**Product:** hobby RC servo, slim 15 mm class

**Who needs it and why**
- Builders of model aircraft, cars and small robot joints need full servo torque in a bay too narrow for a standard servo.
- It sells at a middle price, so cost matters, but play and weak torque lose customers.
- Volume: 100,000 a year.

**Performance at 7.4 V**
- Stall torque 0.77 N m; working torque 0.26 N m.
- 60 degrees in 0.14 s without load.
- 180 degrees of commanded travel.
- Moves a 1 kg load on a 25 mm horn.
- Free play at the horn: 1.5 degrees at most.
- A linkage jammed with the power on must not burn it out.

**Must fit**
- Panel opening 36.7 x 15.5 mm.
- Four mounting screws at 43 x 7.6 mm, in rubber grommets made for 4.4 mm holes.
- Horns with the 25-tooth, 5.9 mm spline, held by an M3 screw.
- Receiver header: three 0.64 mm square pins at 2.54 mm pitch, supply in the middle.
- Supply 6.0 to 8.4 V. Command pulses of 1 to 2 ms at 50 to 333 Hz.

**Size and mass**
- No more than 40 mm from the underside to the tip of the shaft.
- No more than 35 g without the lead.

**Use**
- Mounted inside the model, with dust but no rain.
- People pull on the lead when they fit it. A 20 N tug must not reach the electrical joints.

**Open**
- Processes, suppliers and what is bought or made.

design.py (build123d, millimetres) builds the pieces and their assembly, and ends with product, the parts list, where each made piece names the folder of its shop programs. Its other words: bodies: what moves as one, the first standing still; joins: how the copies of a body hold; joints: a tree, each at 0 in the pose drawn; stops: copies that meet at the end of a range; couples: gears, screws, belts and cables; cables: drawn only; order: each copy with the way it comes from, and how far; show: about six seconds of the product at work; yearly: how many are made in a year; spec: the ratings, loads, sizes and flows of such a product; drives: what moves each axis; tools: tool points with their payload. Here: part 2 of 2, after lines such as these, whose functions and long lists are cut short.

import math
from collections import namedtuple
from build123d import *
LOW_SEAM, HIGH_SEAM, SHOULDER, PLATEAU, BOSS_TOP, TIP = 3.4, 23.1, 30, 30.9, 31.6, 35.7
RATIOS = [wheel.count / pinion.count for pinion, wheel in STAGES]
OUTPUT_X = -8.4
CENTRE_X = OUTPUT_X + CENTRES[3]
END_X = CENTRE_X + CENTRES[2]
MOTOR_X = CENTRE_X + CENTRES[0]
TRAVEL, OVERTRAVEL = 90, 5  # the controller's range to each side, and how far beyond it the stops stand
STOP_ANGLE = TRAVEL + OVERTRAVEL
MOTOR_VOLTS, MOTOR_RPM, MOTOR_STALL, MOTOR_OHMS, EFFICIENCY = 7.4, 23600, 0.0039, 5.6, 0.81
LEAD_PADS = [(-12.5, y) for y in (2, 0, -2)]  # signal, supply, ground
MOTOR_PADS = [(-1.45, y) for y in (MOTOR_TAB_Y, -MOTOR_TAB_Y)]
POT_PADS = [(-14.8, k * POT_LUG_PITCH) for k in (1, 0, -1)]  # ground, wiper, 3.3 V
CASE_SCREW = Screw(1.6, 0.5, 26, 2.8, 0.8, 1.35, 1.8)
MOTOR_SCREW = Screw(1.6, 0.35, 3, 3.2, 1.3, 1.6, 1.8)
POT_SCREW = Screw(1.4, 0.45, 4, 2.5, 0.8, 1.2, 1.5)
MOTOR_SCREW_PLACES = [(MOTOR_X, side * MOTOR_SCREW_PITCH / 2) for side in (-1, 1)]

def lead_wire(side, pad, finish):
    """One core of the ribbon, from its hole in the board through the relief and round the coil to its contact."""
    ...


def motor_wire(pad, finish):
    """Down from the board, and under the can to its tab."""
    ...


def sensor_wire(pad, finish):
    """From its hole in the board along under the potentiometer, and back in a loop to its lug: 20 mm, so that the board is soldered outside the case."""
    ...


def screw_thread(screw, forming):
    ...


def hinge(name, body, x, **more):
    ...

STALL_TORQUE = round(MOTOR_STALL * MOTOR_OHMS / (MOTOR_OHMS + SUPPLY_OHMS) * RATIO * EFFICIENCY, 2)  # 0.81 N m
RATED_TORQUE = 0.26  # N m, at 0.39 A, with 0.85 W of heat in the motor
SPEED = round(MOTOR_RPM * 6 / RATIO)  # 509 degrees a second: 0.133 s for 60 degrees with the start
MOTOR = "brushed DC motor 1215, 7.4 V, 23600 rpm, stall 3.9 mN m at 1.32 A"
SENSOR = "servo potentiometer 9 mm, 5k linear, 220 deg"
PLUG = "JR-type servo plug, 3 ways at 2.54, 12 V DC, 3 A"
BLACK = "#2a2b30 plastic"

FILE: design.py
ABOVE, BELOW = [0, 0, 1], [0, 0, -1]

product = {
    "name": "Hobby RC servo, 15 mm, metal gears",
    "yearly": 100000,
    "pieces": {
        "Top cover": {"folder": "top_cover", "material": "PA6-GF30", "finish": BLACK},
        "Middle case": {"folder": "middle_case", "material": "PA6-GF30", "finish": BLACK},
        "Bottom cover": {"folder": "bottom_cover", "material": "PA6-GF30", "finish": BLACK},
        "Strain relief": {"folder": "strain_relief", "material": "TPE", "finish": "black rubber"},
        "Output gear": {"folder": "output_gear", "material": "alloy steel 42CrMo4", "finish": "nickel"},
        "Motor pinion": {"folder": "motor_pinion", "material": "alloy steel 42CrMo4", "finish": "steel"},
        "First wheel": {"folder": "first_wheel", "material": "acetal (POM)", "finish": "white plastic"},
        "First pinion": {"folder": "first_pinion", "material": "alloy steel 42CrMo4", "finish": "steel"},
        "Second gear": {"folder": "second_gear", "material": "alloy steel 42CrMo4", "finish": "steel"},
        "Third gear": {"folder": "third_gear", "material": "alloy steel 42CrMo4", "finish": "steel"},
        "Sensor coupler": {"folder": "sensor_coupler", "material": "PA6", "finish": "white plastic"},
        "Pin bush": {"folder": "pin_bush", "material": "brass C360", "finish": "brass"},
        "End bush": {"folder": "end_bush", "material": "brass C360", "finish": "brass"},
        "Control board": {"folder": "control_board", "material": "FR4", "finish": "green plastic"},
        "Centre pin": {"bought": "needle roller 1.5 x 11.8, ISO 3096, hardened and ground", "material": "bearing steel 100Cr6", "finish": "steel", "grams": 0.16},
        "End pin": {"bought": "needle roller 1 x 6.8, ISO 3096, hardened and ground", "material": "bearing steel 100Cr6", "finish": "steel", "grams": 0.04},
        "Upper outer ring": {"bought": "ball bearing MR106, 6 x 10 x 2.5", "material": "bearing steel 100Cr6", "finish": "steel", "grams": 0.38},
        "Upper inner ring": {"bought": "ball bearing MR106, 6 x 10 x 2.5", "material": "bearing steel 100Cr6", "finish": "steel", "grams": 0.18},
        "Lower outer ring": {"bought": "ball bearing 618/4, 4 x 9 x 2.5, rated 225 N static", "material": "bearing steel 100Cr6", "finish": "steel", "grams": 0.5},
        "Lower inner ring": {"bought": "ball bearing 618/4, 4 x 9 x 2.5, rated 225 N static", "material": "bearing steel 100Cr6", "finish": "steel", "grams": 0.17},
        "Motor can": {"bought": MOTOR, "material": "steel", "finish": "nickel", "grams": 5.8,
                      "threads": [{"male": False, "d": MOTOR_SCREW.d, "pitch": MOTOR_SCREW.pitch, "from": [0, y, 0], "to": [0, y, 0.4 - MOTOR_SCREW.length]} for _, y in MOTOR_SCREW_PLACES]},
        "Motor rotor": {"bought": MOTOR, "material": "steel", "finish": "copper", "grams": 2.7},
        "Potentiometer": {"bought": SENSOR, "material": "PBT-GF30", "finish": "blue plastic", "grams": 0.6},
        "Potentiometer shaft": {"bought": SENSOR, "material": "brass", "finish": "brass", "grams": 0.15},
        "Case screw": {"bought": "thread-forming pan head screw 1.6 x 26, cross recess", "material": "steel", "finish": "nickel", "grams": 0.44, "threads": screw_thread(CASE_SCREW, True)},
        "Motor screw": {"bought": "ISO7045 M1.6x3"},  # bought with a thread-locking patch
        "Sensor screw": {"bought": "thread-forming pan head screw 1.4 x 4, cross recess", "material": "steel", "finish": "nickel", "grams": 0.06, "threads": screw_thread(POT_SCREW, True)},
        "Plug shell": {"bought": PLUG, "material": "PA6", "finish": "black plastic", "grams": 0.25},
        "Plug contact": {"bought": PLUG, "material": "brass", "finish": "gold", "grams": 0.07},
    },
    "bodies": {
        "case": ["Middle case-1"],
        "output": ["Output gear-1", "Sensor coupler-1", "Upper inner ring-1", "Lower inner ring-1", "Potentiometer shaft-1"],
        "third gear": ["Third gear-1"],
        "second gear": ["Second gear-1"],
        "first gear": ["First pinion-1", "First wheel-1"],
        "rotor": ["Motor rotor-1", "Motor pinion-1"],
    },
    "joins": [
        ["First pinion-1", "First wheel-1", "press"],
        ["Motor pinion-1", "Motor rotor-1", "press"],
        ["Motor can-1", "Middle case-1", "press"],
        ["Sensor coupler-1", "Output gear-1", "press"],
        ["Upper outer ring-1", "Top cover-1", "press"],
        ["Lower outer ring-1", "Middle case-1", "press"],
        ["Pin bush-1", "Middle case-1", "press"],
        ["Pin bush-2", "Top cover-1", "press"],
        ["End bush-1", "Top cover-1", "press"],
    ],
    "joints": [
        hinge("output", "output", OUTPUT_X, range=[-TRAVEL, TRAVEL]),
        hinge("third gear", "third gear", CENTRE_X),
        hinge("second gear", "second gear", END_X),
        hinge("first gear", "first gear", CENTRE_X),
        hinge("rotor", "rotor", MOTOR_X),
    ],
    "stops": [{"joint": "output", "at": end, "between": ["Output gear-1", "Middle case-1"]} for end in (-STOP_ANGLE, STOP_ANGLE)],
    "couples": [
        {"follows": "third gear", "drive": "output", "ratio": -RATIOS[3], "between": ["Third gear-1", "Output gear-1"]},
        {"follows": "second gear", "drive": "third gear", "ratio": -RATIOS[2], "between": ["Second gear-1", "Third gear-1"]},
        {"follows": "first gear", "drive": "second gear", "ratio": -RATIOS[1], "between": ["First pinion-1", "Second gear-1"]},
        {"follows": "rotor", "drive": "first gear", "ratio": -RATIOS[0], "between": ["Motor pinion-1", "First wheel-1"]},
    ],
    "drives": [{"joint": "output", "by": ["Motor can-1", "Motor rotor-1"], "rated": RATED_TORQUE, "peak": STALL_TORQUE, "speed": SPEED, "brake": False}],
    "tools": [{"on": "Output gear-1", "at": [OUTPUT_X, 0, TIP], "payload_kg": 1}],  # the rated torque lifts it on a 25 mm horn, which is sold apart
    # Supply: 6.0 to 7.4 V (8.4 V at most), 1.4 A stalled, from the receiver through the plug and the 26 AWG lead (red, brown) to J1 of the board.
    # Command: pulses of 1 to 2 ms on the orange core, to J1 and the controller. There is no stop input: the host cuts the supply.
    # Motor: 1.32 A stalled at 7.4 V, from the 2.2 A MOSFET bridge (0.4 ohm at most with its shunt) through J2 and two 28 AWG wires. It has no brake.
    # Stall guard: the controller reads the bridge's current at a shunt. After 0.75 s of stall it holds 0.39 A, the rated heat.
    # Current limit: it brakes by reversing the bridge, and chops that current at 1.7 A. It shuts off if the limit holds for 20 ms, as in a short.
    # 3.3 V, 10 mA, from the board's regulator: the controller, and the potentiometer through J3 and three 32 AWG wires.
    "cables": [
        *[lead_wire(side, pad, finish) for side, pad, finish in zip((1, 0, -1), LEAD_PADS, ("#f08a24 plastic", "#d8342a plastic", "#6b4038 plastic"))],
        *[motor_wire(pad, finish) for pad, finish in zip(MOTOR_PADS, ("red plastic", "black plastic"))],
        *[sensor_wire(pad, finish) for pad, finish in zip(POT_PADS, ("black plastic", "white plastic", "red plastic"))],
    ],
    # The servo is built on its back, with the top cover in a nest: the gears go in one at a time, and nothing is turned over after that.
    "order": [
        {"put": ["Top cover-1"]},
        {"put": ["Pin bush-2", "End bush-1"], "from": BELOW, "travel": 10},
        {"put": ["Upper outer ring-1", "Upper inner ring-1"], "from": BELOW, "travel": 10},
        {"group": "output", "steps": [{"put": ["Output gear-1"]}, {"put": ["Sensor coupler-1"], "from": BELOW, "travel": 10}]},
        {"put": ["@output"], "from": BELOW, "travel": 16},
        {"put": ["Third gear-1"], "path": [[4.5, 0, 0], [0, 0, -12]]},  # goes in beside the output wheel, and slides into mesh before its pin is there
        {"put": ["Centre pin-1", "End pin-1"], "from": BELOW, "travel": 15},
        {"put": ["Second gear-1"], "from": BELOW, "travel": 12},
        {"group": "first", "steps": [{"put": ["First wheel-1"]}, {"put": ["First pinion-1"], "from": ABOVE, "travel": 4}]},
        {"put": ["@first"], "from": BELOW, "travel": 12},  # teeth and pins are greased
        {"group": "motor", "steps": [{"put": ["Motor can-1", "Motor rotor-1"]}, {"put": ["Motor pinion-1"], "from": ABOVE, "travel": 5}]},
        {"group": "middle", "steps": [{"put": ["Middle case-1"]}, {"put": ["Pin bush-1"], "from": ABOVE, "travel": 10},
                                      {"put": ["Lower outer ring-1", "Lower inner ring-1"], "from": ABOVE, "travel": 10},
                                      {"put": ["@motor"], "from": BELOW, "travel": 22},
                                      {"put": ["Motor screw-1", "Motor screw-2"], "from": ABOVE, "travel": 12}]},
        {"put": ["@middle"], "from": BELOW, "travel": 12},  # the journal enters first, then the pins and the motor pinion, and last the lip
        {"put": ["Potentiometer-1", "Potentiometer shaft-1"], "from": BELOW, "travel": 20},  # its flats are set to the coupler's slot, which is in view
        {"put": ["Sensor screw-1", "Sensor screw-2"], "from": BELOW, "travel": 20},
        {"put": ["Control board-1"], "from": BELOW, "travel": 12},  # every wire is soldered with the board outside, and the sensor's fold in behind it
        {"put": ["Strain relief-1"], "from": BELOW, "travel": 8},
        {"put": ["Bottom cover-1"], "from": BELOW, "travel": 12},
        {"put": [f"Case screw-{k}" for k in range(1, 5)], "from": BELOW, "travel": 30},
        {"put": ["Plug shell-1", *(f"Plug contact-{k}" for k in range(1, 4))], "from": ABOVE, "travel": 10},  # crimped to the lead beforehand
    ],
    "show": [
        {"move": {"output": 45}, "seconds": 1},
        {"move": {"output": -45}, "seconds": 1},
        {"move": {"output": TRAVEL}, "seconds": 1.4},
        {"move": {"output": -TRAVEL}, "seconds": 1.6},
        {"move": {"output": 0}, "seconds": 1},
    ],
    "spec": {
        "grams": 30,
        "volts": MOTOR_VOLTS,
        "mates": [["Output gear-1", "M3"]],
        "loads": [{"joint": "output", "newton_metres": STALL_TORQUE}],
    },
}
